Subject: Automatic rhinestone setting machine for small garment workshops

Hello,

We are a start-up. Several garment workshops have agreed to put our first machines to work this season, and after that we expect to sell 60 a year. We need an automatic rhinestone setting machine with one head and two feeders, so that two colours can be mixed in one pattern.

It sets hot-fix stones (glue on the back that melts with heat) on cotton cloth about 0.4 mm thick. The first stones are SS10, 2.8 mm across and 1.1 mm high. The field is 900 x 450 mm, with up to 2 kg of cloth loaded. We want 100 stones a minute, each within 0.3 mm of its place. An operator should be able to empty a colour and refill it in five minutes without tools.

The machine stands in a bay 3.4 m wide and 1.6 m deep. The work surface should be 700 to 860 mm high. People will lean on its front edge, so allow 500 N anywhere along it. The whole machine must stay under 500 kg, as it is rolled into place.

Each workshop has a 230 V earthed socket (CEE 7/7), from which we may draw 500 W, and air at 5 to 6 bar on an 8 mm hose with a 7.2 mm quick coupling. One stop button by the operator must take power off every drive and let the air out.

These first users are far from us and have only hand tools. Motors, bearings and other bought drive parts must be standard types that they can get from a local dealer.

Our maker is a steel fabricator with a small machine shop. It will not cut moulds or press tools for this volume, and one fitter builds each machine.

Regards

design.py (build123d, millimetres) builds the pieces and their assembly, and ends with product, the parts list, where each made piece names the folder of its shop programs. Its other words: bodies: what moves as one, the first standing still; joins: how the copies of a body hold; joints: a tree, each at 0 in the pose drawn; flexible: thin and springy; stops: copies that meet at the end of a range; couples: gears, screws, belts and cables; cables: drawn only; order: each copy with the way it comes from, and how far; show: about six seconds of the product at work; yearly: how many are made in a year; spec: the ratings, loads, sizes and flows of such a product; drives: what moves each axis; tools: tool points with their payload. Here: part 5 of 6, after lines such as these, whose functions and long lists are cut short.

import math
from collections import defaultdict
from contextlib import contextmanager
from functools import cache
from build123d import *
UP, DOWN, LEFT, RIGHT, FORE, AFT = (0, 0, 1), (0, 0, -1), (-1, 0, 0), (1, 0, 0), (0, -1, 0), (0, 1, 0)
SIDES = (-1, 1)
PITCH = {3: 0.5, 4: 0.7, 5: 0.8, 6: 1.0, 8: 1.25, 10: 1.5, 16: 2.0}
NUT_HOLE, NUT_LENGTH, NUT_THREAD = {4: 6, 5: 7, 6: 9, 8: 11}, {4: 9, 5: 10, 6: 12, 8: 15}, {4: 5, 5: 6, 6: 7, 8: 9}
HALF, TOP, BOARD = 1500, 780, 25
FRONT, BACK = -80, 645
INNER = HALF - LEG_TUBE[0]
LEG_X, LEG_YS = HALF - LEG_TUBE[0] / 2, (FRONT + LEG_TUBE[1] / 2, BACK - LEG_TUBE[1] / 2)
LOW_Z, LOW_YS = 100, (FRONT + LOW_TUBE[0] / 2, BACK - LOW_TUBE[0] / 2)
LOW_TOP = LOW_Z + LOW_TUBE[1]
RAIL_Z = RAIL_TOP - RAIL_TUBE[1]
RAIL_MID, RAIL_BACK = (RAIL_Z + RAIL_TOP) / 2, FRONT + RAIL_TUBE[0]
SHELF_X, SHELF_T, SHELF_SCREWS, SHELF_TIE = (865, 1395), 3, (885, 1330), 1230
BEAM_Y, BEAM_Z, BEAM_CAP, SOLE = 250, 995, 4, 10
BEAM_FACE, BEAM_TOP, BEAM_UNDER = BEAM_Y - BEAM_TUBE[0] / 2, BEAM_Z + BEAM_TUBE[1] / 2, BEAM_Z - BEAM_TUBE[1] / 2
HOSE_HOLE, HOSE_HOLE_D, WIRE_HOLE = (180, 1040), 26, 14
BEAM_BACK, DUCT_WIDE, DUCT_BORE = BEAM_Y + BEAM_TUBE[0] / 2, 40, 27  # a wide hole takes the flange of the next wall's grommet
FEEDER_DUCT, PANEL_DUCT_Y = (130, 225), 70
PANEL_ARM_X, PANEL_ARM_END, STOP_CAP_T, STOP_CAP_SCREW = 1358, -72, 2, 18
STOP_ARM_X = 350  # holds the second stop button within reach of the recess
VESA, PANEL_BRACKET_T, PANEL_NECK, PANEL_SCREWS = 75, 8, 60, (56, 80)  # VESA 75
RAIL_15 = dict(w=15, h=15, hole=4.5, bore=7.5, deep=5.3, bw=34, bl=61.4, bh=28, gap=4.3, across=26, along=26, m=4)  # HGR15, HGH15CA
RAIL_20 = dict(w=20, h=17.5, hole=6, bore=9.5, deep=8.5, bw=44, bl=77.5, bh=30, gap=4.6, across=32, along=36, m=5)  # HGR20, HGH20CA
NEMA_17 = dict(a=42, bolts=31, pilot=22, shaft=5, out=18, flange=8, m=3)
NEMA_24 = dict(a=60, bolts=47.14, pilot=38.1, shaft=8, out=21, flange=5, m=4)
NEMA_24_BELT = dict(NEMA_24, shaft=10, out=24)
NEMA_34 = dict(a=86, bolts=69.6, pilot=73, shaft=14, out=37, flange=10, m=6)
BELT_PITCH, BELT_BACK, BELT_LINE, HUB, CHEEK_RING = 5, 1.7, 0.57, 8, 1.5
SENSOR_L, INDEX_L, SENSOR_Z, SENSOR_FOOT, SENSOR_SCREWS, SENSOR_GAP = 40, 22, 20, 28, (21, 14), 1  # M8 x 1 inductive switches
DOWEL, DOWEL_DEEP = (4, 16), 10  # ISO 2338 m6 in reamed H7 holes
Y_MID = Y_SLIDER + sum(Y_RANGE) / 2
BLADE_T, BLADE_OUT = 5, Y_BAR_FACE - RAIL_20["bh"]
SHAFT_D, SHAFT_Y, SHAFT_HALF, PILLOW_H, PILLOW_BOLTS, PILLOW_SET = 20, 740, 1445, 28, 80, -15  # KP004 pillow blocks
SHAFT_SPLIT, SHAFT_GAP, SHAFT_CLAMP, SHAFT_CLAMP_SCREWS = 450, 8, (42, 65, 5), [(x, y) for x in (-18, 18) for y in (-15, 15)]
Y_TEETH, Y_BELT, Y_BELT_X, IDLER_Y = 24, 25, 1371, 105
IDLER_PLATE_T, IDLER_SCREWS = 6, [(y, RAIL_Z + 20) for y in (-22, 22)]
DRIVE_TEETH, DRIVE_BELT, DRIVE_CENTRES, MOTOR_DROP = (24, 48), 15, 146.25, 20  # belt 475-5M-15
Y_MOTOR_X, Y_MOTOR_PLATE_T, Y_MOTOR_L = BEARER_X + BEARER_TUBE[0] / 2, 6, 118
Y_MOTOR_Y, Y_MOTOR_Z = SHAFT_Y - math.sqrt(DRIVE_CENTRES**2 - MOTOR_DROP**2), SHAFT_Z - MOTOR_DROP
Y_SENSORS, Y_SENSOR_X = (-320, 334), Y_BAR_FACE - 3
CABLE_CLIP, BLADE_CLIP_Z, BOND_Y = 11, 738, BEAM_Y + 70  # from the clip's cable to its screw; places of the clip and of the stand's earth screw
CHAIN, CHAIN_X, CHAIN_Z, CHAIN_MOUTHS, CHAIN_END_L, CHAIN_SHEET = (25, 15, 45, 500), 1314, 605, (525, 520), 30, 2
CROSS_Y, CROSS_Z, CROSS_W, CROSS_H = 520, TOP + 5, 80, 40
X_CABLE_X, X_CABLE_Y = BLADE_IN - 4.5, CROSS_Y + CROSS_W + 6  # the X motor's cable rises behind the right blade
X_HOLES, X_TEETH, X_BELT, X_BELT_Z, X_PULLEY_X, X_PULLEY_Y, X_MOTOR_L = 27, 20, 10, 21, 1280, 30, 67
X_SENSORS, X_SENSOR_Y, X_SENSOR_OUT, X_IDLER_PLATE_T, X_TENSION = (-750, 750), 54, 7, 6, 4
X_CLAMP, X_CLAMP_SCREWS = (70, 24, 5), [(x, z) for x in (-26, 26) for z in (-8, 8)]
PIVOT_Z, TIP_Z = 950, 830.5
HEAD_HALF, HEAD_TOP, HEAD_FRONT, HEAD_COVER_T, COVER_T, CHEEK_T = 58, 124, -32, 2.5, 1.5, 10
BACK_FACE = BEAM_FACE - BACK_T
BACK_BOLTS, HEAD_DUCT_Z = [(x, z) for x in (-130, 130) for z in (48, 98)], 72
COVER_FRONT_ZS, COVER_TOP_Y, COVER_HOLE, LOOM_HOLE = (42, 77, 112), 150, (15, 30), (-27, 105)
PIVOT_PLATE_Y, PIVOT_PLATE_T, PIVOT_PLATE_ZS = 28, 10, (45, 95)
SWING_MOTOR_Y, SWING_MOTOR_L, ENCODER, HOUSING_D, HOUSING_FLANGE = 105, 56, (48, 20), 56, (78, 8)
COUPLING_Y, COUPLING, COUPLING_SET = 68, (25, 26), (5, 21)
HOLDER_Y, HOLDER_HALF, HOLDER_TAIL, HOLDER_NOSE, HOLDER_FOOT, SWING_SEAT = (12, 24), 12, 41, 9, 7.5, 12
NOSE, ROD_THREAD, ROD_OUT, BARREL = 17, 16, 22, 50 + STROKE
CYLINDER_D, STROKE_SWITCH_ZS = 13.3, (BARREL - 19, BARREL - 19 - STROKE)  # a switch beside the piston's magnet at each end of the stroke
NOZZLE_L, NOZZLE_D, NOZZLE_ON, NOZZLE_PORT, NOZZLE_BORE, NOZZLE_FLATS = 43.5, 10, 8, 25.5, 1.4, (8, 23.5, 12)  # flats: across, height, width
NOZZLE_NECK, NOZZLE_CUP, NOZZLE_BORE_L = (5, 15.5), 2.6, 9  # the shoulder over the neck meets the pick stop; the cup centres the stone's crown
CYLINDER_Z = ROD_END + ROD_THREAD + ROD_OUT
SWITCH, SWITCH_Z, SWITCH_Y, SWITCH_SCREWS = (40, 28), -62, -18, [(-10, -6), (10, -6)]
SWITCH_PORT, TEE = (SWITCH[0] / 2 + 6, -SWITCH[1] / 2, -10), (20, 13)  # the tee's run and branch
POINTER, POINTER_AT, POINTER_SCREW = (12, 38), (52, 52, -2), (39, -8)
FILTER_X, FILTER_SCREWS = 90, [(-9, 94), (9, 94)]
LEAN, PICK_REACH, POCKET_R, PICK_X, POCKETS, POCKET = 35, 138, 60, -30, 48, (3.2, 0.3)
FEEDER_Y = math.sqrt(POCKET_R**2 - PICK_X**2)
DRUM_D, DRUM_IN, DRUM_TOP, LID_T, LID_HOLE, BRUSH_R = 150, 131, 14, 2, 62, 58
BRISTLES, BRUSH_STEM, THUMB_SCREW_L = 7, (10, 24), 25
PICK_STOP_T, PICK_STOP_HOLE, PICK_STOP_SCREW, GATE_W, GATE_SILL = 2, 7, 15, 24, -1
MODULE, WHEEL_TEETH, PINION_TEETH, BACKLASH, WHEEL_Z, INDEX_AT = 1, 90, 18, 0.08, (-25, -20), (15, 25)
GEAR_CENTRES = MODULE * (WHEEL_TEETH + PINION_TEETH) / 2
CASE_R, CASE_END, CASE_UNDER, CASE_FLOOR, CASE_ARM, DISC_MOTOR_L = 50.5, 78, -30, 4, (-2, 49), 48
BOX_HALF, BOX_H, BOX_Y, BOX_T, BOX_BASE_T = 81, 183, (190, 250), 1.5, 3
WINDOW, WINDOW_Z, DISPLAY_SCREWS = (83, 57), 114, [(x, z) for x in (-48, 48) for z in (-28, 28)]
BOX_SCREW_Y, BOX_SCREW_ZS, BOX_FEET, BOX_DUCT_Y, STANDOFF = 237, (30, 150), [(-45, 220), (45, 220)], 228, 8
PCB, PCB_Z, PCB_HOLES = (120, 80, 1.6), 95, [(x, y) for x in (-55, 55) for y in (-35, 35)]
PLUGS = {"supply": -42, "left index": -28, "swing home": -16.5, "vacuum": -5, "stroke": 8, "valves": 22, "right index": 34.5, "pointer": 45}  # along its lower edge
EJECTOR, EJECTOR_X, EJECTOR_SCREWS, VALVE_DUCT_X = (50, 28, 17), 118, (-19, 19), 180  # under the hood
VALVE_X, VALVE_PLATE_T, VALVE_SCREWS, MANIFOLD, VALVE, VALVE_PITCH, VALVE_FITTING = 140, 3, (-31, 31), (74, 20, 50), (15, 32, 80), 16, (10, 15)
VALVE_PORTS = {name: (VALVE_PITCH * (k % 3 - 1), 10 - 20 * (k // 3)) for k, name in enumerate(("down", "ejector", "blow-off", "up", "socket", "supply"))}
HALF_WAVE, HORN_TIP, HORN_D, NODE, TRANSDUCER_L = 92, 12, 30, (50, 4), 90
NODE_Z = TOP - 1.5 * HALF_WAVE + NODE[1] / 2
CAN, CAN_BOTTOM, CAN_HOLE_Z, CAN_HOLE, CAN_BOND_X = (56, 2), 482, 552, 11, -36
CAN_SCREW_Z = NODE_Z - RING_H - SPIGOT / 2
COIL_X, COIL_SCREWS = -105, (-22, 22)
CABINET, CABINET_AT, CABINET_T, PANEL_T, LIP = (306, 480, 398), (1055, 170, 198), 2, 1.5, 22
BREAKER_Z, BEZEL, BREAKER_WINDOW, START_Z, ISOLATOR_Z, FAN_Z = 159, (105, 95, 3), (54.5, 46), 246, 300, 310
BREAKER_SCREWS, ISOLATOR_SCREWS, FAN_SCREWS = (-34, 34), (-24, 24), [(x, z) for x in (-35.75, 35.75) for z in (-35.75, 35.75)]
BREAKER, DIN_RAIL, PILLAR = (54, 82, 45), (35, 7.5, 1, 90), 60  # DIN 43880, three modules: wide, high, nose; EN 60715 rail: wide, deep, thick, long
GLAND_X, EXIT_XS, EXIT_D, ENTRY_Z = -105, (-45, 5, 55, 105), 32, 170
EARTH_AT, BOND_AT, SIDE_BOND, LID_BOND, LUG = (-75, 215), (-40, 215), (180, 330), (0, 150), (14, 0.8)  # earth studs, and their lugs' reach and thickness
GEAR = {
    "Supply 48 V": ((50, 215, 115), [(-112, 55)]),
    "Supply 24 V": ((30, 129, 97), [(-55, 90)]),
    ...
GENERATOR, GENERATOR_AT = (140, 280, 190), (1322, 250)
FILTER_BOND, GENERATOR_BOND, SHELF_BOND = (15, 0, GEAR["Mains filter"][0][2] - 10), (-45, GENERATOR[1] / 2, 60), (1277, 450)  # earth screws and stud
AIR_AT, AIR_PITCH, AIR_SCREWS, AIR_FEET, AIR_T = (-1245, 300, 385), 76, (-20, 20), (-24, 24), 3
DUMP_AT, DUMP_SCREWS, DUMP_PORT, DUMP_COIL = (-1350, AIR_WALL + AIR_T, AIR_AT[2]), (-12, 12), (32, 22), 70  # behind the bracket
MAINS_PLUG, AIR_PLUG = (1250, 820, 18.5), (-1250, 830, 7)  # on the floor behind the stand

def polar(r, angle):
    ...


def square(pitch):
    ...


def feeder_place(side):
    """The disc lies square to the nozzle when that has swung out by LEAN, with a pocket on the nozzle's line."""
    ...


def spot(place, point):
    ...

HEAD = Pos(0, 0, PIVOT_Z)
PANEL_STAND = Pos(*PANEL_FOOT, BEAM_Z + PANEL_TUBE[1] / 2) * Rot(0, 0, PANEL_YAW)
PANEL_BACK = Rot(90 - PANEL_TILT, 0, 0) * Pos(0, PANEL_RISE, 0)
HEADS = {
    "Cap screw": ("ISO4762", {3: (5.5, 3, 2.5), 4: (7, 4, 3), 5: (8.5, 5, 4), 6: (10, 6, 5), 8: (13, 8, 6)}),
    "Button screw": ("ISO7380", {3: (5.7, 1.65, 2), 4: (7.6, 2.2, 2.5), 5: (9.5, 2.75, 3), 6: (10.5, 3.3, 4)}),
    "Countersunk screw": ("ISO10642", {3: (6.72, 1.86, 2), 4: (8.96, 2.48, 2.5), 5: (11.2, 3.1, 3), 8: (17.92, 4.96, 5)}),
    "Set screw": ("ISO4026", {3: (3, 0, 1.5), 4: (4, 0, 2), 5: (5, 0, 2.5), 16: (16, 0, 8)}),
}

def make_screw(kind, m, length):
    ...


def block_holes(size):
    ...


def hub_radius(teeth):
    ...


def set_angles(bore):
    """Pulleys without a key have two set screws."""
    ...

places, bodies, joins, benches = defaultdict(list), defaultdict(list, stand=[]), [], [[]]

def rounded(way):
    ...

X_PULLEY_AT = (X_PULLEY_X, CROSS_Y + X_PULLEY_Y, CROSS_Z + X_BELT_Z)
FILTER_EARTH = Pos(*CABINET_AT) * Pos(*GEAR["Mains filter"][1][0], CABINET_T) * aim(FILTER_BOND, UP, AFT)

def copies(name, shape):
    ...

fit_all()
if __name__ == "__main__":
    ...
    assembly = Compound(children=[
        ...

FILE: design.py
        *copies("Countersunk screw M4x20", make_screw("Countersunk screw", 4, 20)),  # Countersunk screw M4x20
        *copies("Countersunk screw M5x20", make_screw("Countersunk screw", 5, 20)),  # Countersunk screw M5x20
        *copies("Countersunk screw M8x45", make_screw("Countersunk screw", 8, 45)),  # Countersunk screw M8x45
        *copies("Set screw M3x4", make_screw("Set screw", 3, 4)),  # Set screw M3x4
        *copies("Set screw M4x5", make_screw("Set screw", 4, 5)),  # Set screw M4x5
        *copies("Set screw M4x6", make_screw("Set screw", 4, 6)),  # Set screw M4x6
        *copies("Set screw M5x6", make_screw("Set screw", 5, 6)),  # Set screw M5x6
        *copies("Set screw M5x8", make_screw("Set screw", 5, 8)),  # Set screw M5x8
        *copies("Set screw M16x16", make_screw("Set screw", 16, 16)),  # Set screw M16x16
    ])


def thread(d, start, end, male=False, pitch=None):
    return {"male": male, "d": d, "pitch": pitch or PITCH[d], "from": list(start), "to": list(end)}


def threads(d, spots, way, depth, **more):
    return [thread(d, q, Vector(q) + Vector(way) * depth, **more) for q in spots]


def unit(name, finish, grams, material="steel", **more):
    return {"bought": name, "finish": finish, "material": material, "grams": grams, **more}


def stepper(name, what, grams, **more):
    return {f"{name} stator": unit(what, "#b9b6b0 paint" if more else "black paint", round(0.75 * grams), **more),
        f"{name} rotor": unit(what, "steel", round(0.25 * grams))}


def ball_unit(name, what, size, rail, block):
    stop = f"end stop for a size {size['w']} ball rail, with a polyurethane pad of 90 Shore A"
    return {f"{name} rail": unit(what, "steel", rail), f"{name} block": unit(what, "steel", block, threads=threads(size["m"], block_holes(size), DOWN, size["m"] + 2)),
            f"{name} end stop": unit(stop, "blackened steel", 2 * size["w"]), f"{name} buffer": unit(stop, "black rubber", 2, "rubber")}


def bought_pulley(teeth, width, bore, grams):
    r = hub_radius(teeth)
    return unit(f"timing pulley HTD {teeth}-5M-{width}, bore {bore}", "aluminium", grams, "aluminium",
        threads=[thread(5, (*polar(r, a), HUB / 2), (*polar(bore / 2, a), HUB / 2)) for a in set_angles(bore)])


def bought_idler(name, teeth, width, reach, grams):
    what = f"toothed idler HTD {teeth}-5M-{width} on two sealed ball bearings, with its axle"
    return {name: unit(what, "aluminium", grams, "aluminium"), f"{name} axle": unit(what, "steel", grams, threads=threads(8, [(0, 0, reach)], DOWN, 16))}


def bought_button(name, what, finish):
    return {name: unit(what, finish, 30, "PC", threads=threads(22, [(0, 0, 0)], DOWN, 14, male=True, pitch=1)),
            f"{name} contacts": unit(f"fixing ring and contact block for {name.lower()}, 24 V 3 A", "black plastic",
            35, "PC", threads=threads(22, [(0, 0, 0)], DOWN, 14, pitch=1))}


WHITE = "#dcddd3 paint"
MADE = [
    ("rubber NR", "black rubber", ["Foot pad"]),
    ("mild steel S235", WHITE, ["Foot plate", "Gusset", "Leg", "Sill", "Low rail", "Low tie", "Caster pad", "Post",
        "Left side rail", "Right side rail", "Top rail", "Rear rail", "Bearer",
        "Short arm", "Long arm", "End arm", "Tail arm", "Shelf", "Air bracket", "Sole plate", "Pedestal", "Beam", "Beam cap", "Panel arm", "Stop arm", "Panel bracket", "Valve plate"]),
    ("MDF", "#f0f4f2 paint", ["Centre board", "Left board", "Right board"]),
    ("ABS", "#8f9190 plastic", ["Recess band", "Front band", "Corner band", "Back band"]),
    ("stainless steel 304", "stainless steel", ["Table insert", "Rail shim", "Pick stop"]),
    ("mild steel S235", "zinc steel", ["Y bar", "Bar shim", "Left blade", "Right blade", "Idler plate", "Y motor plate", "Horn bracket", "Corner key", "X idler plate"]),
    ("steel DC01", "zinc steel", ["Sensor bracket", "Switch bracket", "Chain tray", "Chain bracket"]),
    ("steel DC01", WHITE, ["Belt guard", "Guard back", "Left trough", "Right trough", "Stop cap", "Valve hood",
        "Cabinet body", "Cabinet side", "Cabinet lid", "Breaker bezel", "Hand hole cover", "Duct cover"]),
    ("steel DC01", "#d6d5d2 paint", ["Box cover"]),
    ("mild steel S235", "#d6d5d2 paint", ["Head cover", "Box base"]),
    ("steel C45", "blackened steel", ["Swing pin", "Wheel"]),
    ("steel C45", "steel", ["Cross shaft", "Short shaft"]),
    ("aluminium 6063-T6", "aluminium", ["Cross rail", "Front bar", "Rear bar", "Side bar", "Can"]),
    ("aluminium 5052-H32", "aluminium", ["Carriage"]),
    ("aluminium 6061-T6", "aluminium", ["Belt dog", "Back plate", "Cheek", "Pivot plate", "Pivot housing",
        "Bearing spacer", "Pin sleeve", "Holder", "Hanger", "Left case",
        "Right case", "Feeder base", "Node ring"]),
    ("aluminium 6061-T6", "#2f7fc4 anodised", ["Disc"]),
    ("felt", "white felt", ["Glide", "Rail glide"]),
    ("PVC", "#c4c0ea plastic", ["Clip"]),
    ("acrylic", "clear", ["Drum", "Lid", "Gate"]),
    ("stainless steel 420", "stainless steel", ["Nozzle"]),
    ("alloy steel 42CrMo4", "steel", ["Horn"]),
    ("stainless steel 303", "stainless steel", ["Spindle", "Grip stud"]),
    ("brass C360", "brass", ["Pinion"]),
    ("FR4", "green plastic", ["Head board"]),
]
BOUGHT = {
    **{name: {"bought": f"{HEADS[name.rpartition(' ')[0]][0]} {name.rpartition(' ')[2]}"} for name in places if name.rpartition(" ")[0] in HEADS},
    "Board screw": {"bought": "TAPPING 4.8x19"},
    "Insert screw": {"bought": "WOOD 3x16"},
    "Switch nut": {"bought": "ISO4035 M8x1"},
    "Thin nut": {"bought": "ISO4035 M5"},
    "Rod nut": {"bought": "ISO4035 M6"},
    "Nose nut": {"bought": "ISO4035 M16x1.5"},
    "Gland nut": {"bought": "ISO4035 M12x1.5"},
    "Hand nut": {"bought": "DIN466 M5"},
    "Drive pin": {"bought": "ISO2338 3x6"},
    "Dowel": {"bought": f"ISO2338 {DOWEL[0]}x{DOWEL[1]}"},
    "Standoff": {"bought": "STANDOFF M3x8"},
    "Gland": {"bought": "GLAND M12"},
    "Earth stud": {"bought": "STUD M4x10"},
    "Earth nut": {"bought": "ISO4032 M4"},
    **{f"Pivot bearing {ring} ring": {"bought": "BEARING 6000"} for ring in ("inner", "outer")},
    **{f"Spindle bearing {ring} ring": unit("sealed ball bearing 688-2RS, 8 x 16 x 5", "steel", 2) for ring in ("inner", "outer")},
    **{f"Rivet nut M{m}": unit(f"flush rivet nut M{m}", "zinc steel", round(0.012 * m**3, 1), threads=threads(m, [(0, 0, -long)], UP, NUT_THREAD[m]))
        for m, long in NUT_LENGTH.items()},
    "Exit gland": unit("cable gland M32 with a multi-hole insert", "grey plastic", 28, "PA6", threads=threads(EXIT_D, [(0, 0, 0)], DOWN, 10, male=True, pitch=1.5)),
    "Exit gland nut": unit("lock nut M32 x 1.5 for a cable gland", "grey plastic", 6, "PA6", threads=threads(EXIT_D, [(0, 0, 0)], UP, 7, pitch=1.5)),
    "Cable clip": unit("P-clip for a 7 mm cable", "black plastic", 1, "PA6"),
    "Mains plug": unit("moulded mains plug CEE 7/7 with earth, 250 V 16 A", "black plastic", 55, "PVC"),
    "Air plug": unit("quick coupling plug, nominal bore 7.2, for 8 mm hose", "brass", 25, "brass"),
    "Earth lug": unit("serrated ring terminal M4 for the earth wire", "brass", 0.35, "brass"),
    "Thumb screw": unit(f"knurled thumb screw M3 x {THUMB_SCREW_L}", "stainless steel", 2.6, threads=threads(3, [(0, 0, 0)], DOWN, THUMB_SCREW_L, male=True)),
    "Arm plug": unit("ribbed tube plug 50 x 30", "black plastic", 7, "LDPE"),
    "Rail plug": unit("ribbed tube plug 100 x 100", "black plastic", 35, "LDPE"),
    "Can plug": unit("ribbed tube plug 56", "grey plastic", 7, "LDPE"),
    "Beam grommet": unit("grommet for a 26 hole", "black rubber", 5, "rubber"),
    "Arm grommet": unit("grommet for a 14 hole in a 3 mm wall", "black rubber", 1, "rubber"),
    "Loom grommet": unit("grommet for a 14 hole in a 2.5 mm wall", "black rubber", 1, "rubber"),
    "Duct grommet": unit("grommet for a 32 hole", "black rubber", 4, "rubber"),
    "Wall grommet": unit("grommet for a 32 hole in a 5 mm wall", "black rubber", 4, "rubber"),
    "Sole grommet": unit("grommet for a 32 hole in a 10 mm wall", "black rubber", 5, "rubber"),
    "Box grommet": unit("grommet for a 26 hole in an 8 mm wall", "black rubber", 3, "rubber"),
    "Can bush": unit("strain relief bush for an 11 hole, gripping a 5 mm cable", "black rubber", 1, "rubber"),
    "Blanking plug": unit("blanking plug for a 32 hole", "#cfd0ca plastic", 3, "LDPE"),
    "Chain end": unit(f"end bracket of a drag chain 10 x 18, R{CHAIN[2]}, {CHAIN[3]} long", "black plastic", 5, "PA6-GF30"),
    "Cabinet mount": unit("spacer foot 25 x 15, tapped M6", "zinc steel", 54, threads=threads(6, [(0, 0, 0)], UP, CABINET_AT[2] - LOW_TOP - SHELF_T)),
    **ball_unit("Y", "linear ball guide HGR20 x 700 with two HGH20CA blocks", RAIL_20, 1550, 300),
    **ball_unit("X", "linear ball guide HGR15 x 1600 with two HGH15CA blocks", RAIL_15, 2320, 180),
    **stepper("Y motor", "stepper motor NEMA 34 x 118 with a keyed shaft, 8.5 N m, 5 A", 3800),
    **stepper("X motor", "stepper motor NEMA 24 x 67, 2.1 N m, 3 A; 10 mm shaft with two flats, for 200 N of belt pull", 1000),
    **stepper("Swing motor", "closed-loop stepper motor NEMA 24 x 56 with a 5000-line encoder, 1.2 N m, 2.8 A, rotor 490 g cm2", 900),
    **stepper("Disc motor", "stepper motor NEMA 17 x 48, 0.5 N m, 1.5 A", 360, threads=threads(3, [(x, y, 0) for x, y in square(NEMA_17["bolts"])], DOWN, 6)),
    "Large pulley": bought_pulley(DRIVE_TEETH[1], DRIVE_BELT, SHAFT_D, 240),
    "Small pulley": bought_pulley(DRIVE_TEETH[0], DRIVE_BELT, NEMA_34["shaft"], 60),
    "Y pulley": bought_pulley(Y_TEETH, Y_BELT, SHAFT_D, 70),
    "X pulley": bought_pulley(X_TEETH, X_BELT, NEMA_24_BELT["shaft"], 38),
    **bought_idler("Y idler", Y_TEETH, Y_BELT, INNER - IDLER_PLATE_T - Y_BELT_X, 65),
    **bought_idler("X idler", X_TEETH, X_BELT, CROSS_H - X_BELT_Z, 28),
    "Drive belt": unit("timing belt HTD 475-5M-15", "black rubber", 28, "rubber"),
    # The X and Y belts are open lengths whose ends meet in their clamps; they are drawn closed
    "Y belt": unit("steel-corded timing belt HTD 5M-25, cut to 1390", "black rubber", 140, "rubber"),
    "X belt": unit("steel-corded timing belt HTD 5M-10, cut to 5220", "black rubber", 210, "rubber"),
    "Y belt clamp": unit("belt clamp plate HTD 5M-25", "aluminium", 55, "aluminium"),
    "X belt clamp": unit("belt clamp plate HTD 5M-10", "aluminium", 20, "aluminium",
        threads=threads(3, [(x, y, BELT_BACK) for x, y in X_CLAMP_SCREWS], DOWN, X_CLAMP[2] + BELT_BACK)),
    "Shaft coupling": unit("two-piece rigid clamp coupling 42 x 65, bore 20", "blackened steel", 250,
        threads=threads(5, [(x, y, 0.5) for x, y in SHAFT_CLAMP_SCREWS], UP, 12)),
    "Shaft coupling cap": unit("two-piece rigid clamp coupling 42 x 65, bore 20", "blackened steel", 240),
    "Pillow block": unit("pillow block KP004 with a sealed ball bearing", "zinc", 130, "zinc"),
    "Pillow ring": unit("pillow block KP004 with a sealed ball bearing", "steel", 70, threads=threads(4, [(PILLOW_SET, 0, -14)], UP, 4)),
    **{name: unit(f"inductive proximity switch M8 x {length}, 2 mm on all metals, NPN, 24 V 10 mA", "chrome", grams, "brass",
        threads=threads(8, [(0, 0, 0)], DOWN, length - 6, male=True, pitch=1))
       for name, length, grams in (("Proximity switch", SENSOR_L, 14), ("Index switch", INDEX_L, 8))},
    "Coupling": unit("bellows coupling 25 x 26, bores 10 and 8", "aluminium", 25, "aluminium",
                     threads=[thread(4, (COUPLING[0] / 2, 0, z), (r, 0, z)) for z, r in zip(COUPLING_SET, (5, 4))]),
    "Cylinder": unit("air cylinder ISO 6432, 12 x 50, double acting, magnet piston, NBR seals", "stainless steel", 75,
                     threads=threads(16, [(0, 0, 0)], DOWN, NOSE, male=True, pitch=1.5) + threads(5, [(-10, 0, 7), (-10, 0, BARREL - 7)], RIGHT, 5)),
    "Piston": unit("air cylinder ISO 6432, 12 x 50, double acting, magnet piston, NBR seals", "chrome", 28, threads=threads(6, [(0, 0, -ROD_OUT)], DOWN, ROD_THREAD, male=True)),
    "Cylinder switch": unit("magnetic switch with a spring clip for a 12 mm round cylinder, NPN, 24 V 10 mA", "black plastic", 1, "PA6"),
    "Switch clip": unit("magnetic switch with a spring clip for a 12 mm round cylinder, NPN, 24 V 10 mA", "stainless steel", 0.9, "spring steel", flexible=True),
    "Throttle": unit("one-way throttle M5 for 4 mm tube", "chrome", 7, "brass", threads=threads(5, [(0, 0, 0)], DOWN, 4, male=True)),
    "Barb": unit("hose barb M3 for 4 mm tube", "brass", 1, "brass", threads=threads(3, [(0, 0, 0)], DOWN, 3, male=True)),
    "Vacuum switch": unit("digital vacuum switch, 24 V 30 mA", "black plastic", 42, "ABS",
        threads=threads(3, [(x, 0, z) for x, z in SWITCH_SCREWS], FORE, 6) + threads(5, [SWITCH_PORT], LEFT, 5)),
    "Vacuum tee": unit("push-in run tee M5 for 4 mm tube", "black plastic", 5, "PBT-GF30", threads=threads(5, [(0, 0, 0)], DOWN, 4, male=True)),
    "Vacuum switch face": unit("digital vacuum switch, 24 V 30 mA", "#d8d6d2 plastic", 1, "PC"),
    "Vacuum filter": unit("vacuum filter with a bowl, for 4 mm tube", "#ecece2 plastic", 45, "PC"),
    "Pointer": unit("red laser pointer module, class 2, 5 V 30 mA, in its holder", "black plastic", 14, "aluminium"),
    "Brush": unit("soft nylon end brush on an M5 stem, bristles 0.08", "#b5793c plastic", 4, "PA6",
        threads=threads(5, [(0, 0, BRUSH_STEM[0])], UP, BRUSH_STEM[1] - BRUSH_STEM[0], male=True)),
    "Valve block": unit("bottom-ported manifold with one spring-return 5/2 and two 2/2 solenoid valves, 15 wide, 24 V 3 W", "aluminium", 380, "aluminium"),
    "Ejector": unit("vacuum ejector with a blow-off port, nozzle 0.7", "black plastic", 30, "PBT-GF30"),
    "Display": unit("serial display module 4 inch, 5 V 1 W", "#f4f8ff plastic", 70, "glass"),
    "Touch panel": unit("operator panel with a 10 inch touch screen, 24 V 12 W", "#ecebe8 plastic", 1500, "ABS",
        threads=threads(4, [(x, y, 0) for x, y in square(VESA)], UP, 8)),
    "Touch screen": unit("operator panel with a 10 inch touch screen, 24 V 12 W", "#bfe4ec plastic", 130, "glass"),
    **bought_button("Stop button", "emergency stop button 40, latching, two break contacts", "#d5202c plastic"),
    **bought_button("Start button", "push button 22, reset", "black plastic"),
    "Isolator": unit("rotary mains switch, two poles, 230 V 16 A", "black plastic", 160, "PA6-GF30 V0"),
    "Breaker": unit("circuit breaker with residual current trip, DIN 43880, 230 V 6 A", "#8d8a88 plastic", 240, "PA6-GF30 V0"),
    "DIN rail": unit("top-hat rail EN 60715, 35 x 7.5, cut to 90", "zinc steel", 30),
    "Pillar": unit(f"hexagon spacer M4 x {PILLAR}, tapped", "zinc steel", 15, threads=threads(4, [(0, 0, 0)], UP, PILLAR)),
    "Fan": unit("fan 80 x 25, 24 V 2 W", "black plastic", 80, "PBT-GF30", threads=threads(4, [(x, 0, z) for x, z in FAN_SCREWS], FORE, 10)),
    "Supply 48 V": unit("cased power supply 230 V to 48 V, 350 W", "aluminium", 850, "aluminium"),
    "Supply 24 V": unit("cased power supply 230 V to 24 V, 100 W", "aluminium", 350, "aluminium"),
    "Y driver": unit("stepper driver 48 V 7.2 A", "black paint", 570, "aluminium"),
    "Driver": unit("stepper driver 48 V 4.2 A", "black paint", 280, "aluminium"),
    "Swing driver": unit("closed-loop stepper driver with an encoder input and an alarm output, 48 V 4.2 A", "black paint", 290, "aluminium"),
    "Disc driver": unit("stepper driver 48 V 2.2 A", "black paint", 100, "aluminium"),
    "Controller": unit("five-axis motion controller with USB, 24 V 8 W", "grey paint", 450, "aluminium"),
    "Contactor": unit("contactor 230 V 9 A with a mirror break contact, coil 24 V", "#d9d9d4 plastic", 340, "PA6-GF30 V0"),
    "Safety relay": unit("two-channel safety relay with monitored reset, three make contacts of 6 A, 24 V 2 W", "#e8c820 plastic", 190, "PA6-GF30 V0"),
    "Mains filter": unit("mains filter 230 V 6 A", "zinc steel", 150, threads=threads(4, [FILTER_BOND], DOWN, 8)),
    "Earth bar": unit("earth bar with six screw terminals", "brass", 60, "brass"),
    "Generator": unit("ultrasonic generator 28 kHz, 230 V 200 W", "#a9a9ac paint", 3800, threads=threads(4, [GENERATOR_BOND], FORE, 8)),
    "Generator plug": unit("ultrasonic generator 28 kHz, 230 V 200 W", "black plastic", 90, "PA6"),
    "Transducer": unit("ultrasonic transducer 28 kHz 200 W with booster", "aluminium", 720, "aluminium",
        threads=threads(10, [(0, 0, TOP - HALF_WAVE - NODE_Z)], UP, 11, male=True)),
    "Matching coil": unit("potted matching coil for 28 kHz", "#4a1420 plastic", 140, "PBT-GF30"),
    "Air unit": unit("filter regulator with gauge and mist separator, G1/4, 10 bar", "#d9d4cc paint", 620, "aluminium",
        threads=threads(5, [(x, 28, 0) for x in AIR_SCREWS], FORE, 10)),
    "Dump valve": unit("3/2 solenoid shut-off and exhaust valve, normally closed, with pressure switch and silencer, G1/4, 24 V 2 W", "black paint", 290, "aluminium",
        threads=threads(5, [(x, 0, 0) for x in DUMP_SCREWS], AFT, 10)),
    "Cloth": unit("cotton cloth 1250 x 580", "#f7f5ea plastic", 110, "fabric", prop=True),
}


def run(body, *corners, r=20):
    """Points along straight runs, with a bend of radius r at each corner."""
    spots = [Vector(c) for c in corners]
    out = []
    for k, (a, b) in enumerate(zip(spots, spots[1:])):
        way, room = (b - a).normalized(), min(r, 0.48 * (b - a).length)
        out += [[body, [round(v, 1) for v in q], rounded(way)] for q in (a + way * (room if k else 0), b - way * (room if k < len(spots) - 2 else 0))]
    return out


def free(body, point, way):
    return [[body, [round(v, 1) for v in point], rounded(Vector(way).normalized())]]


def cable(d, *parts, finish="black rubber"):
    return {"d": d, "finish": finish, "through": [q for part in parts for q in part]}


def inside(x, y, z):
    return tuple(Vector(CABINET_AT) + Vector(x, y, z))


def terminal(name, y, k=0):
    (_, _, h), spots = GEAR[name]
    return inside(spots[k][0], spots[k][1] + y, CABINET_T + h)


def lifted(q, z):
    return (q[0], q[1], CABINET_AT[2] + z)


def jumper(a, b, z, d=3.5, finish="red plastic"):
    return cable(d, run("stand", a, lifted(a, z), lifted(b, z), b, r=14), finish=finish)


def side_lug(s):
    return inside(s * (CABINET[0] / 2 - LUG[1]), SIDE_BOND[0], SIDE_BOND[1] - LUG[0])


def leaving(start, gland, dx=0, dz=0):
    """From a terminal out through a gland in the cabinet's back."""
    x, z = EXIT_XS[gland] + dx, ENTRY_Z + dz
    return [start, lifted(start, z), inside(x, 195, z), inside(x, 300, z)]


def to_beam(start, gland, dx, dz, seat):
    """Out of the cabinet and up the right pedestal; seat is the cable's place in the duct."""
    way, x, y = leaving(start, gland, dx, dz), LEG_X + seat[0], BEAM_Y + seat[1]
    return [*way, (way[-1][0], way[-1][1], 480 + seat[1]), (x, 430, 480 + seat[1]), (x, y, 480 + seat[1]), (x, y, HARNESS_Z + seat[0])]


def to_head(start, gland, dx, dz, seat, x, z):
    way = to_beam(start, gland, dx, dz, seat)
    return [*way, (x + 60, way[-1][1], way[-1][2]), (x, way[-1][1], HEAD_WAY + z)]


def valve_port(name):
    """Its mouth, and a point straight ahead of it."""
    x, z = VALVE_PORTS[name]
    return [(VALVE_X + x, BEAM_BACK + VALVE_PLATE_T - VALVE_FITTING[1] - ahead, BEAM_Z + z) for ahead in (0, 20)]


def feeder_leads(s):
    """Motor and index switch: under the case's arm, up behind the hanger and into the beam."""
    at, (x, y), k = feeder_place(s), FEEDER_DUCT, int(s > 0)
    plug = (GEAR_CENTRES, s * (NEMA_17["a"] / 2 + 5), CASE_UNDER - DISC_MOTOR_L + 6)
    index = (INDEX_AT[0], s * INDEX_AT[1], CASE_UNDER + CASE_FLOOR - INDEX_L)

    def rising(u, dx):
        return [spot(at, (u, s * 75, CASE_UNDER - 12)), spot(at, (u, s * (BACK_FACE + 5 - FEEDER_Y), CASE_UNDER - 12)),
            (s * (x + dx), BACK_FACE + 5, 890), (s * (x + dx), y, 900), (s * (x + dx), y, HARNESS_Z)]

    motor_way = [spot(at, plug), spot(at, (plug[0], s * 48, plug[2])), *rising(24, 2.2), *to_beam(terminal("Disc driver", 18, k), 2, 4.5 * s, -4, (8 * s, 7))[::-1]]
    index_way = [spot(at, index), spot(at, (*index[:2], index[2] - 9)), *rising(INDEX_AT[0], -2.4),
        *to_board(s * 24, 3, s * 8, -4, PLUGS[("left index", "right index")[k]])]
    return [cable(4.5, run("stand", *motor_way, r=14)), cable(3, run("stand", *index_way, r=9))]


def to_board(x, z, u, v, plug):
    """From the head's duct up into the box; u, v is the cable's place in the beam's top hole."""
    return [(x, BOX_DUCT_Y + v, HEAD_WAY + z), (u, BOX_DUCT_Y + v, BEAM_TOP - 12), (u, BOX_DUCT_Y + v, BEAM_TOP + 20), *into_plug(plug)]


def into_plug(x):
    return [(x, BOARD_FACE - 3.5, BEAM_TOP + 40), (x, BOARD_FACE - 3.5, BOARD_EDGE)]


HEAD_WAY, BOARD_FACE, BOARD_EDGE = PIVOT_Z + HEAD_DUCT_Z, BOX_Y[1] - STANDOFF - PCB[2], BEAM_TOP + PCB_Z - PCB[1] / 2 + 3
GENERATOR_FACE, SHELF_TOP = GENERATOR_AT[1] - GENERATOR[1] / 2, LOW_TOP + SHELF_T
X_SOCKET = (X_PULLEY_X + NEMA_24["a"] / 2 + 7, X_PULLEY_AT[1], CROSS_Z + CROSS_H + X_MOTOR_L - 9)
CHAIN_LOOP_Y = (sum(CHAIN_MOUTHS) - CHAIN[3] + math.pi * CHAIN[2]) / 2
CHAIN_WAY = [*free("stand", (CHAIN_X, CHAIN_MOUTHS[0], CHAIN_Z), FORE), *free("cross rail", (CHAIN_X, CHAIN_LOOP_Y, CHAIN_Z), FORE),
    *free("cross rail", (CHAIN_X, CHAIN_LOOP_Y - CHAIN[2], CHAIN_Z + CHAIN[2]), UP),
    *run("cross rail", (CHAIN_X, CHAIN_LOOP_Y, CHAIN_Z + 2 * CHAIN[2]), (CHAIN_X, CHAIN_MOUTHS[1], CHAIN_Z + 2 * CHAIN[2]))]
HARNESS_Z, EJECTOR_Z, EJECTOR_FACE, THROTTLE_X = BEAM_Z - 30, BEAM_TOP + 13, EJECTOR_X + EJECTOR[0] / 2, -16.5
TEE_X, TEE_Y, TEE_Z = spot(HEAD * Pos(0, SWITCH_Y, SWITCH_Z), SWITCH_PORT)
STROKE_LEADS = [(CYLINDER_D / 2 + 4, 0, PIVOT_Z + CYLINDER_Z + z + 4) for z in STROKE_SWITCH_ZS]
DUMP_Y = DUMP_AT[1] + DUMP_PORT[1]
LOOM_START, LOOM_END, LOOM_WAY = (30, BEAM_Y - 14, HEAD_WAY + 8), (-20, -35, PIVOT_Z - 26), (0.4, 0.3, -0.9)  # its end swings in front of the cover's tongue
EARTH_LUG, BOND_LUG = (inside(x, y - LUG[0], CABINET_T + LUG[1]) for x, y in (EARTH_AT, BOND_AT))

GENERATOR_LUG = spot(Pos(*GENERATOR_AT, SHELF_TOP) * Pos(*GENERATOR_BOND), (0, LUG[1], LUG[0]))
SHELF_LUG = (SHELF_BOND[0], SHELF_BOND[1] - LUG[0], SHELF_TOP + LUG[1])
BLUE, YELLOW, GREY = "#2a7fd0 plastic", "#b9c832 plastic", "grey plastic"

# Rails. Mains 230 V, 2.2 A: cord, isolator, breaker (6 A), filter; from there the 24 V supply, and through the contactor the 48 V supply and the generator.
#   Earth: the cord's core to its own stud; the second stud to the cabinet's panels, the stand and the earth bar; the bar to the filter, both supplies and the generator;
#   the generator to its shelf; the stand to the transducer's can.
#   48 V, 7.3 A: Y driver (7.2 A peak) to the Y motor (5 A); 4.2 A driver to the X motor (3 A); swing driver (4.2 A) to the swing motor (2.8 A); 2.2 A drivers to the disc motors (1.5 A).
#   24 V, 4.2 A: controller, touch panel, fan, safety relay, the head board's processor and switches.
#   24 V behind the safety relay, 0.7 A: the contactor's coil (first contact); the dump valve and, on the fifth core of the head board's cable, the three valves (second contact).
#   5 V, 0.5 A, made on the head board: its processor, the display and the pointer.
# Stop. Each of the safety relay's two channels runs through a break contact of both stop buttons, in series; the cores that come back from the second button
#   are crimped to the relay's at the first. When it drops, motors, generator and valves are dead, and the dump valve vents the cylinder.
#   It picks up only when the reset button is pressed and let go while the contactor's mirror contact is shut, and then holds itself in; it stays out when the stop is unlatched or the mains returns.
# Inputs. Controller: the safety relay's third contact, the air pressure switch, the swing driver's alarm, the two Y and the two X limit switches. Swing driver: the swing's encoder.
#   Head board: nozzle up, nozzle down, swing home, two disc index switches, vacuum switch. Swing, discs and frame move only with air on and the nozzle up; the generator fires only with it down.
# Outputs. Controller: step and direction of five drivers, the generator's trigger, RS-485 to the head board. Head board: three valves. No axis has a brake.
# Air, 5 to 6 bar: filter regulator, dump valve, left pedestal, beam, valve block; from there the cylinder's two ports, the ejector and its blow-off;
#   vacuum through the filter and the tee on the switch's port to the nozzle.
# A cable with several cores is drawn as one. The ties that hold the fixed runs to the tubes are left out
cables = [
    # mains cord, its slack hung up at the right leg
    cable(6, run("stand", MAINS_PLUG, (1512, *MAINS_PLUG[1:]), (1512, 600, 200), (1512, 600, 690), (1512, -110, 690), (1478, -110, 690), (1478, -110, 620)),
          free("stand", (1482, -110, 500), (0.1, 0, -1)), free("stand", (1550, -110, 345), DOWN),
          free("stand", (1490, -110, 275), LEFT), free("stand", (1438, -110, 335), UP),
          free("stand", (1475, -100, 500), (0.3, 0, 1)), run("stand", (1512, -70, 585), (1512, 490, 585), (1512, 490, 400), inside(GLAND_X, 330, ENTRY_Z + 30),
          inside(GLAND_X, 330, ENTRY_Z), inside(GLAND_X, 200, ENTRY_Z),
                                                           inside(GLAND_X, 150, ISOLATOR_Z), inside(0, -120, ISOLATOR_Z), inside(0, -180, ISOLATOR_Z))),
    # earth: the cord's core to its own stud; from the second stud to the cabinet's sides and lid, and to the stand
    cable(2.8, run("stand", inside(GLAND_X, 232, ENTRY_Z), inside(GLAND_X, 215, ENTRY_Z), lifted(EARTH_LUG, 120), EARTH_LUG), finish=YELLOW),
    *(cable(2.8, run("stand", BOND_LUG, inside(BOND_AT[0] + 14 * s, 204, 60), inside(s * 135, 204, 125), inside(s * 135, SIDE_BOND[0], SIDE_BOND[1] - 40), side_lug(s)),
        finish=YELLOW) for s in SIDES),
    cable(2.8, run("stand", side_lug(1), inside(120, SIDE_BOND[0], 335), inside(40, LID_BOND[1], 365), inside(LID_BOND[0] + LUG[0], LID_BOND[1], CABINET[2] - LUG[1])),
        finish=YELLOW),
    cable(2.8, run("stand", BOND_LUG, inside(BOND_AT[0], 185, 100), *leaving(inside(7, 180, 150), 1, 2, 6)[1:], (1070, 470, 525), (LEG_X, 400, 525),
        (LEG_X, BOND_Y + LUG[0], 560), (LEG_X, BOND_Y + LUG[0], RAIL_Z - LUG[1])), finish=YELLOW),
    # earth: to the bar, from there to each metal case on the mains; from the stand to the can
    cable(2.8, run("stand", BOND_LUG, inside(BOND_AT[0], 190, 30), inside(-78, 180, 50), lifted(terminal("Earth bar", 20), 50), terminal("Earth bar", 20), r=12), finish=YELLOW),
    jumper(terminal("Earth bar", -20), spot(FILTER_EARTH, (LUG[0], 0, LUG[1])), 60, 2.8, YELLOW),
    *(jumper(terminal("Earth bar", y), terminal(name, at), z, 2.8, YELLOW) for y, name, at, z in ((-12, "Supply 48 V", -92, 138), (4, "Supply 24 V", -55, 125))),
    cable(2.8, run("stand", *leaving(terminal("Earth bar", 12), 3, 0, 6), (GENERATOR_LUG[0], 460, SHELF_TOP + 170), (GENERATOR_LUG[0], GENERATOR_LUG[1] + 15, SHELF_TOP + 120),
        GENERATOR_LUG), finish=YELLOW),
    cable(2.8, run("stand", GENERATOR_LUG, (GENERATOR_LUG[0], SHELF_LUG[1], GENERATOR_LUG[2]), SHELF_LUG), finish=YELLOW),
    cable(2.8, run("stand", (0, CAN[0] / 2 + 1.5, CAN_SCREW_Z - LUG[0]), (0, CAN[0] / 2 + 6, RAIL_Z - 8), (CAN_BOND_X, CAN[0] / 2 + 6, RAIL_Z - 8),
        (CAN_BOND_X, RAIL_BACK + 10, RAIL_Z - 8), (CAN_BOND_X, LOW_YS[0] + LUG[0], RAIL_Z - 1.5), r=9), finish=YELLOW),
    # mains inside the cabinet
    cable(5, run("stand", inside(-12, -180, ISOLATOR_Z), inside(-12, -160, ISOLATOR_Z), inside(-22, -170, 240), inside(-22, -205, 230),
        inside(-22, -205, BREAKER_Z + BREAKER[1] / 2), r=15), finish=GREY),
    jumper(inside(-22, -205, BREAKER_Z - BREAKER[1] / 2), terminal("Mains filter", -20), 70, 5, GREY),
    jumper(terminal("Mains filter", 10), terminal("Contactor", -20), 135, 5, GREY),
    jumper(terminal("Mains filter", 20), terminal("Supply 24 V", -50), 145, 5, GREY),
    jumper(terminal("Contactor", 20), terminal("Supply 48 V", -80), 155, 5, GREY),
    # 48 V to the drivers, 24 V to the controller and the fan
    *(jumper(terminal("Supply 48 V", 10 * k - 30), terminal(name, -25, i), 150 + 8 * k, 4.5) for k,
        (name, i) in enumerate((("Y driver", 0), ("Driver", 0), ("Swing driver", 0), ("Disc driver", 0), ("Disc driver", 1)))),
    jumper(terminal("Supply 24 V", -30), terminal("Controller", 52), 140),
    *(cable(2, run("stand", terminal("Supply 24 V", y), lifted(terminal("Supply 24 V", y), z), inside(-36, 195, z), inside(-36, 213, z)), finish=finish)
        for y, z, finish in ((52, 278, "red plastic"), (46, 282, "black plastic"))),
    # safety relay: its supply, the reset loop through the contactor's mirror contact, the coil, the controller's input, the valves' core of the head board's cable
    jumper(terminal("Supply 24 V", -10), terminal("Safety relay", 38), 150, 4),
    *(cable(3, run("stand", start, lifted(start, START_Z + dz), inside(dx, -160, START_Z + dz), inside(dx, -198, START_Z + dz)), finish="red plastic")
      for start, dx, dz in ((terminal("Safety relay", -38), 8, 0), (terminal("Contactor", 0), -8, -8))),
    jumper(terminal("Contactor", -27), terminal("Safety relay", -28), 140, 3),
    jumper(terminal("Safety relay", -18), terminal("Contactor", 10), 146, 3),
    jumper(terminal("Contactor", -10), terminal("Supply 24 V", 10), 175, 3, "black plastic"),
    jumper(terminal("Safety relay", -8), terminal("Controller", -54), 135, 3, GREY),
    jumper(terminal("Safety relay", 10), terminal("Controller", -36), 152, 3),
    # dump valve and pressure switch, behind the rear low rail
    cable(4, run("stand", *leaving(terminal("Safety relay", 20), 0, 0, 7.5), (1010, BACK + 3, 375), (1010, BACK + 3, LOW_TOP - 10), (DUMP_AT[0], BACK + 3, LOW_TOP - 10),
        (DUMP_AT[0], BACK + 3, 230), (DUMP_AT[0], 420, 230), (DUMP_AT[0], 420, DUMP_AT[2] + 50), (DUMP_AT[0], DUMP_Y + 15, DUMP_AT[2] + 50))),
    cable(3, run("stand", (DUMP_AT[0], 420, DUMP_AT[2] - 25), (DUMP_AT[0], 420, DUMP_AT[2]), (DUMP_AT[0], DUMP_Y + DUMP_PORT[1] + 12, DUMP_AT[2]), r=12)),
    jumper(terminal("Safety relay", 20), terminal("Controller", -3), 140, 3, GREY),
    # step and direction
    *(jumper(terminal("Controller", 42 - 8 * k), terminal(name, -8, i), 128 + 3 * k, 3, GREY) for k,
        (name, i) in enumerate((("Y driver", 0), ("Driver", 0), ("Swing driver", 0), ("Disc driver", 0), ("Disc driver", 1)))),
    # Y motor and limit switches
    cable(8, run("stand", *leaving(terminal("Y driver", 45), 0, -3.5), (1000, Y_MOTOR_Y - 70, 450), (Y_MOTOR_X - Y_MOTOR_L + 9, Y_MOTOR_Y, 450),
        (Y_MOTOR_X - Y_MOTOR_L + 9, Y_MOTOR_Y, Y_MOTOR_Z - 50), r=30)),
    *(cable(3, run("stand", *leaving(terminal("Controller", -8 * k), 0, 5, 4 * k - 2), (1015, 470 + 4 * k, 520), (1300, 785, 520), (1392, 785, 520),
        (1392, 785, 686 + 8 * k), (1392, Y_MID + y, RAIL_MID + 35), (BLADE_OUT + SENSOR_GAP + SENSOR_L, Y_MID + y, RAIL_MID + 35), r=10))
      for k, y in enumerate(Y_SENSORS)),
    # X motor and limit switches: one cable, through the drag chain and up through the table's slot behind the blade. The chain's links are drawn as a hose
    cable(CHAIN[1], CHAIN_WAY, finish="black plastic"),
    cable(7, run("stand", *leaving(terminal("Driver", 35), 1, -4), (1056, 470, CHAIN_Z), (1056, 600, CHAIN_Z), (CHAIN_X, 600, CHAIN_Z), (CHAIN_X, 560, CHAIN_Z), r=25), CHAIN_WAY,
          run("cross rail", (CHAIN_X, 555, CHAIN_Z + 2 * CHAIN[2]), (CHAIN_X + 3, 585, 690), (X_CABLE_X, X_CABLE_Y, 712), (X_CABLE_X, X_CABLE_Y, 850),
          (X_SOCKET[0] + 20, X_SOCKET[1], X_SOCKET[2]), X_SOCKET, r=22)),
    jumper(terminal("Controller", -16), terminal("Driver", 25), 160, 3, GREY),
    *(cable(3, run("cross rail", (X_CABLE_X, X_CABLE_Y, 835), (1290, 622 + 4 * k, CROSS_Z + CROSS_H + SENSOR_Z), (x, 622 + 4 * k, CROSS_Z + CROSS_H + SENSOR_Z),
        (x, CROSS_Y + X_SENSOR_Y - X_SENSOR_OUT + SENSOR_L, CROSS_Z + CROSS_H + SENSOR_Z), r=10))
      for k, x in enumerate(X_SENSORS[::-1])),
    # up the right pedestal: touch panel, stop button, swing motor, feeders, head board
    cable(6, run("stand", *to_beam(terminal("Controller", -26), 2, 0, 5, (0, -9)), (PANEL_ARM_X + 5, BEAM_Y - 9, BEAM_Z), (PANEL_ARM_X + 5, 130, BEAM_Z),
        (PANEL_ARM_X, PANEL_DUCT_Y, BEAM_Z), (PANEL_ARM_X, PANEL_DUCT_Y, 1120),
                 spot(PANEL_STAND * PANEL_BACK, (0, 70, -40)), spot(PANEL_STAND * PANEL_BACK, (0, 70, 0)))),
    cable(5, run("stand", *to_beam(terminal("Safety relay", 29), 1, 5, 0, (-8, -6)), (PANEL_ARM_X - 6, BEAM_Y - 6, BEAM_Z - 8),
        (PANEL_ARM_X - 6, PANEL_ARM_END + 38, BEAM_Z - 8))),
    # from the first stop button through the beam to the second
    cable(5, run("stand", (PANEL_ARM_X - 8, PANEL_ARM_END + 38, BEAM_Z + 6), (PANEL_ARM_X - 8, BEAM_FACE + 25, BEAM_Z + 6),
        (STOP_ARM_X, BEAM_FACE + 25, BEAM_Z + 6), (STOP_ARM_X, PANEL_ARM_END + 38, BEAM_Z + 6), r=15)),
    # the swing motor's socket, then its encoder's
    *(cable(d, run("stand", *to_head(terminal("Swing driver", at), gland, dx, dz, seat, x, z), (x, y, HEAD_WAY + z), (x, y, PIVOT_Z + NEMA_24["a"] / 2 + top), r=15))
      for d, at, gland, dx, dz, seat, x, z, y, top in ((5, 35, 2, -5.5, 1.5, (0, 10), 2, -10.5, SWING_MOTOR_Y + SWING_MOTOR_L - 9, 7),
                                                     (4, 45, 1, 1, -6, (-8, 1), -5, -9.5, SWING_MOTOR_Y + SWING_MOTOR_L + ENCODER[1] / 2, 2))),
    *feeder_leads(-1), *feeder_leads(1),
    cable(5.5, run("stand", *to_beam(terminal("Controller", -36), 2, 5.5, 1.5, (8, -4)), (90, BEAM_Y - 4, HARNESS_Z + 8), (20, BEAM_Y, BEAM_Z), (0, BOX_DUCT_Y + 7.5, BEAM_TOP - 22),
        (0, BOX_DUCT_Y + 7.5, BEAM_TOP + 20), *into_plug(PLUGS["supply"]), r=17)),
    # head board: pointer, swing home switch, cylinder switches, valves, display
    cable(3.5, run("stand", spot(HEAD, POINTER_AT), (52, 54, PIVOT_Z + 5), (40, 70, PIVOT_Z + 5), (30, 82, HEAD_WAY - 4),
        (7, 120, HEAD_WAY - 4), *to_board(7, -4, 0, 0, PLUGS["pointer"]), r=10)),
    cable(3, run("stand", (0, HOLDER_Y[1] + SENSOR_GAP + SENSOR_L, PIVOT_Z + HOLDER_TAIL), (0, 82, PIVOT_Z + HOLDER_TAIL), (-6, 86, HEAD_WAY - 2),
        (-6, 170, HEAD_WAY - 2), *to_board(-6, -2, 0, -8, PLUGS["swing home"]), r=9)),
    cable(3, run("swing", STROKE_LEADS[1], (14.5, 0, STROKE_LEADS[1][2] + 15), (14.5, 0, STROKE_LEADS[0][2] + 10), r=9), free("stand", (18, -10, HEAD_WAY + 14), (0, 0.3, 1)),
        run("stand", (9.5, PIVOT_PLATE_Y - 6, HEAD_WAY + 10), (9.5, 60, HEAD_WAY + 3), *to_board(9.5, 3, -4.5, -1, PLUGS["stroke"]), r=9)),
    cable(3, run("swing", STROKE_LEADS[0], (14.5, 0, STROKE_LEADS[0][2] + 10))),
    cable(4, run("stand", *valve_port("socket"), (VALVE_X, BEAM_Y + 18, HARNESS_Z - 12), (30, BEAM_Y + 18, HARNESS_Z - 12), (7, BOX_DUCT_Y + 4, 1048),
        (7, BOX_DUCT_Y + 4, BEAM_TOP + 20), *into_plug(PLUGS["valves"]), r=12)),
    cable(3, run("stand", (0, BOARD_FACE - 6, BEAM_TOP + PCB_Z + 30), (0, BOARD_FACE - 25, BEAM_TOP + PCB_Z + 30),
        (0, BOX_Y[0] + STANDOFF + 1.6, BEAM_TOP + WINDOW_Z), r=9), finish=GREY),
    # the wrapped loom down the head's left: the lower cylinder hose and the vacuum switch's cable, and their tails; the upper hose runs by itself behind the cover
    cable(10, run("stand", LOOM_START, (0, BEAM_Y - 30, HEAD_WAY + 8), (0, 10, HEAD_WAY + 8), (LOOM_HOLE[0], -12, PIVOT_Z + LOOM_HOLE[1]),
        (LOOM_HOLE[0], HEAD_FRONT - 4, PIVOT_Z + LOOM_HOLE[1]), r=15),
          free("stand", (-48, -64, 1005), DOWN), free("swing", LOOM_END, LOOM_WAY)),
    cable(4, free("swing", LOOM_END, LOOM_WAY), free("swing", (THROTTLE_X, -15, PIVOT_Z + CYLINDER_Z + 7), AFT)),
    cable(4, free("stand", LOOM_START, LEFT), free("stand", (0, BEAM_Y - 40, HEAD_WAY + 8), FORE), free("stand", (0, PIVOT_PLATE_Y - 2, HEAD_WAY + 8), FORE),
        free("stand", (10, -4, HEAD_WAY + 24), (0.3, -1, 0)), free("swing", (-8, -27, PIVOT_Z + 56), (-1, 0, -1)),  # slack for the swing
        free("swing", (THROTTLE_X, -15, PIVOT_Z + CYLINDER_Z + BARREL - 7), AFT)),
    cable(3, run("swing", LOOM_END, (-6, -30, PIVOT_Z + SWITCH_Z + SWITCH[0] / 2))),
    cable(3, run("stand", LOOM_START, (-7, BOX_DUCT_Y + 4, 1048), (-7, BOX_DUCT_Y + 4, BEAM_TOP + 20), *into_plug(PLUGS["vacuum"]), r=9)),
    *(cable(4, run("stand", *valve_port(name), (70, BEAM_Y + 14, HEAD_WAY + dz), LOOM_START, r=12)) for name, dz in (("down", 8), ("up", 0))),
    # air supply
    cable(8, run("stand", AIR_PLUG, (-1300, *AIR_PLUG[1:]), (-1300, AIR_PLUG[1], 510), (-1300, 800, 545), (-1300, 690, 545), (-1300, 600, 590), (-1300, 0, 590),
        (-1310, -110, 590), (-1328, -110, 540), r=25), free("stand", (-1335, -110, 470), (-0.1, 0, -1)), free("stand", (-1450, -110, 340), (-1, 0, -1)),
        free("stand", (-1515, -105, 210), DOWN), free("stand", (-1508, -60, 135), AFT),
          free("stand", (-1512, 150, 230), (0, 1, 1)), free("stand", (-1420, 290, AIR_AT[2]), RIGHT),
          free("stand", (AIR_AT[0] - AIR_PITCH / 2 - 26, *AIR_AT[1:]), RIGHT)),
    cable(6, run("stand", (AIR_AT[0] + AIR_PITCH / 2 + 26, *AIR_AT[1:]), (-1140, *AIR_AT[1:]), (-1140, DUMP_Y, AIR_AT[2]), (DUMP_AT[0] + DUMP_PORT[0], DUMP_Y, AIR_AT[2])), finish=BLUE),
    cable(6, run("stand", (DUMP_AT[0] - DUMP_PORT[0], DUMP_Y, AIR_AT[2]), (-LEG_X, DUMP_Y, AIR_AT[2]), (-LEG_X, DUMP_Y, 490), (-LEG_X, BEAM_Y, 490),
        (-LEG_X, BEAM_Y, valve_port("supply")[0][2]), (valve_port("supply")[0][0], BEAM_Y, valve_port("supply")[0][2]), valve_port("supply")[0]), finish=BLUE),
    *(cable(4, run("stand", valve_port(name)[0], (x, BEAM_Y + 2.5 * s, z), (VALVE_DUCT_X + 1.5, BEAM_Y + 2.5 * s, z), (VALVE_DUCT_X + 1.5, BEAM_Y + 2.5 * s, EJECTOR_Z),
        (EJECTOR_FACE, BEAM_Y + 9 * s, EJECTOR_Z), r=12), finish=BLUE) for s, name in zip(SIDES, ("ejector", "blow-off")) for x, _, z in valve_port(name)[:1]),
    # vacuum: ejector, filter, tee, nozzle
    cable(4, run("stand", (EJECTOR_FACE, BEAM_Y, EJECTOR_Z), (VALVE_DUCT_X - 2.7, BEAM_Y, EJECTOR_Z), (VALVE_DUCT_X - 2.7, BEAM_Y, HOSE_HOLE[1]),
        (HOSE_HOLE[0], BEAM_FACE + 18, HOSE_HOLE[1]), (HOSE_HOLE[0], BEAM_FACE - 28, HOSE_HOLE[1]), (FILTER_X + 22, BACK_FACE - 16, PIVOT_Z + 82), r=12)),
    cable(4, free("stand", (FILTER_X, BACK_FACE - 38, PIVOT_Z + 78), (0.3, -1, 0)), free("stand", (152, 30, 975), (0, -0.6, -1)),
        free("stand", (115, -34, 912), (-1, -0.1, -0.6)), free("swing", (TEE_X + TEE[0], TEE_Y, TEE_Z), LEFT)),
    cable(4, free("swing", (TEE_X + TEE[0] / 2, TEE_Y + TEE[1], TEE_Z), AFT), free("swing", (50, 10, 877), (0.3, 0.7, -0.6)), free("swing", (42, 14, 856), (-2, -1, -1)),
        free("nozzle", (NOZZLE_FLATS[0] / 2 + 7.5, 0, TIP_Z + NOZZLE_PORT), LEFT), finish="clear"),
    # generator: mains and trigger in, 28 kHz out through the matching coil to the transducer
    *(cable(d, run("stand", *leaving(start, 3, dx), (GENERATOR_AT[0] + 5 * dx, 460, SHELF_TOP + 150),
        (GENERATOR_AT[0] + 5 * dx, GENERATOR_AT[1] + GENERATOR[1] / 2, SHELF_TOP + 150)))
      for d, start, dx in ((6, terminal("Contactor", 27), -4), (4, terminal("Controller", -46), 4))),
    cable(7, run("stand", (GENERATOR_AT[0], GENERATOR_FACE - 12, SHELF_TOP + 165), (GENERATOR_AT[0] + 15, GENERATOR_FACE - 30, 480), (1280, -20, 640), (360, -20, 640),
        (330, -20, 585), (120, -10, 585), (60, 50, 575), (COIL_X, 50, 575), (COIL_X, LOW_YS[0] + 14, 575), r=25)),
    cable(5, run("stand", (COIL_X + 14, LOW_YS[0], 590), (60, LOW_YS[0], 590), (75, 0, CAN_HOLE_Z + 8), (45, 0, CAN_HOLE_Z), (20, 0, CAN_HOLE_Z), r=15)),
]

Y_PER_DEGREE, X_PER_DEGREE = (teeth * BELT_PITCH / 360 for teeth in (Y_TEETH, X_TEETH))
# At a feeder the nozzle's shoulder meets the pick stop, with the tip 0.5 over the disc, and suction lifts the stone the last 0.3.
PICK, INDEX = PICK_REACH - (PIVOT_Z - TIP_Z) - (DRUM_TOP + PICK_STOP_T - NOZZLE_NECK[1]), 360 / POCKETS


def hinge(name, on, at, axis, **more):
    return {"name": name, "type": "hinge", "on": on, "moves": name, "at": rounded(at), "axis": rounded(axis), **more}
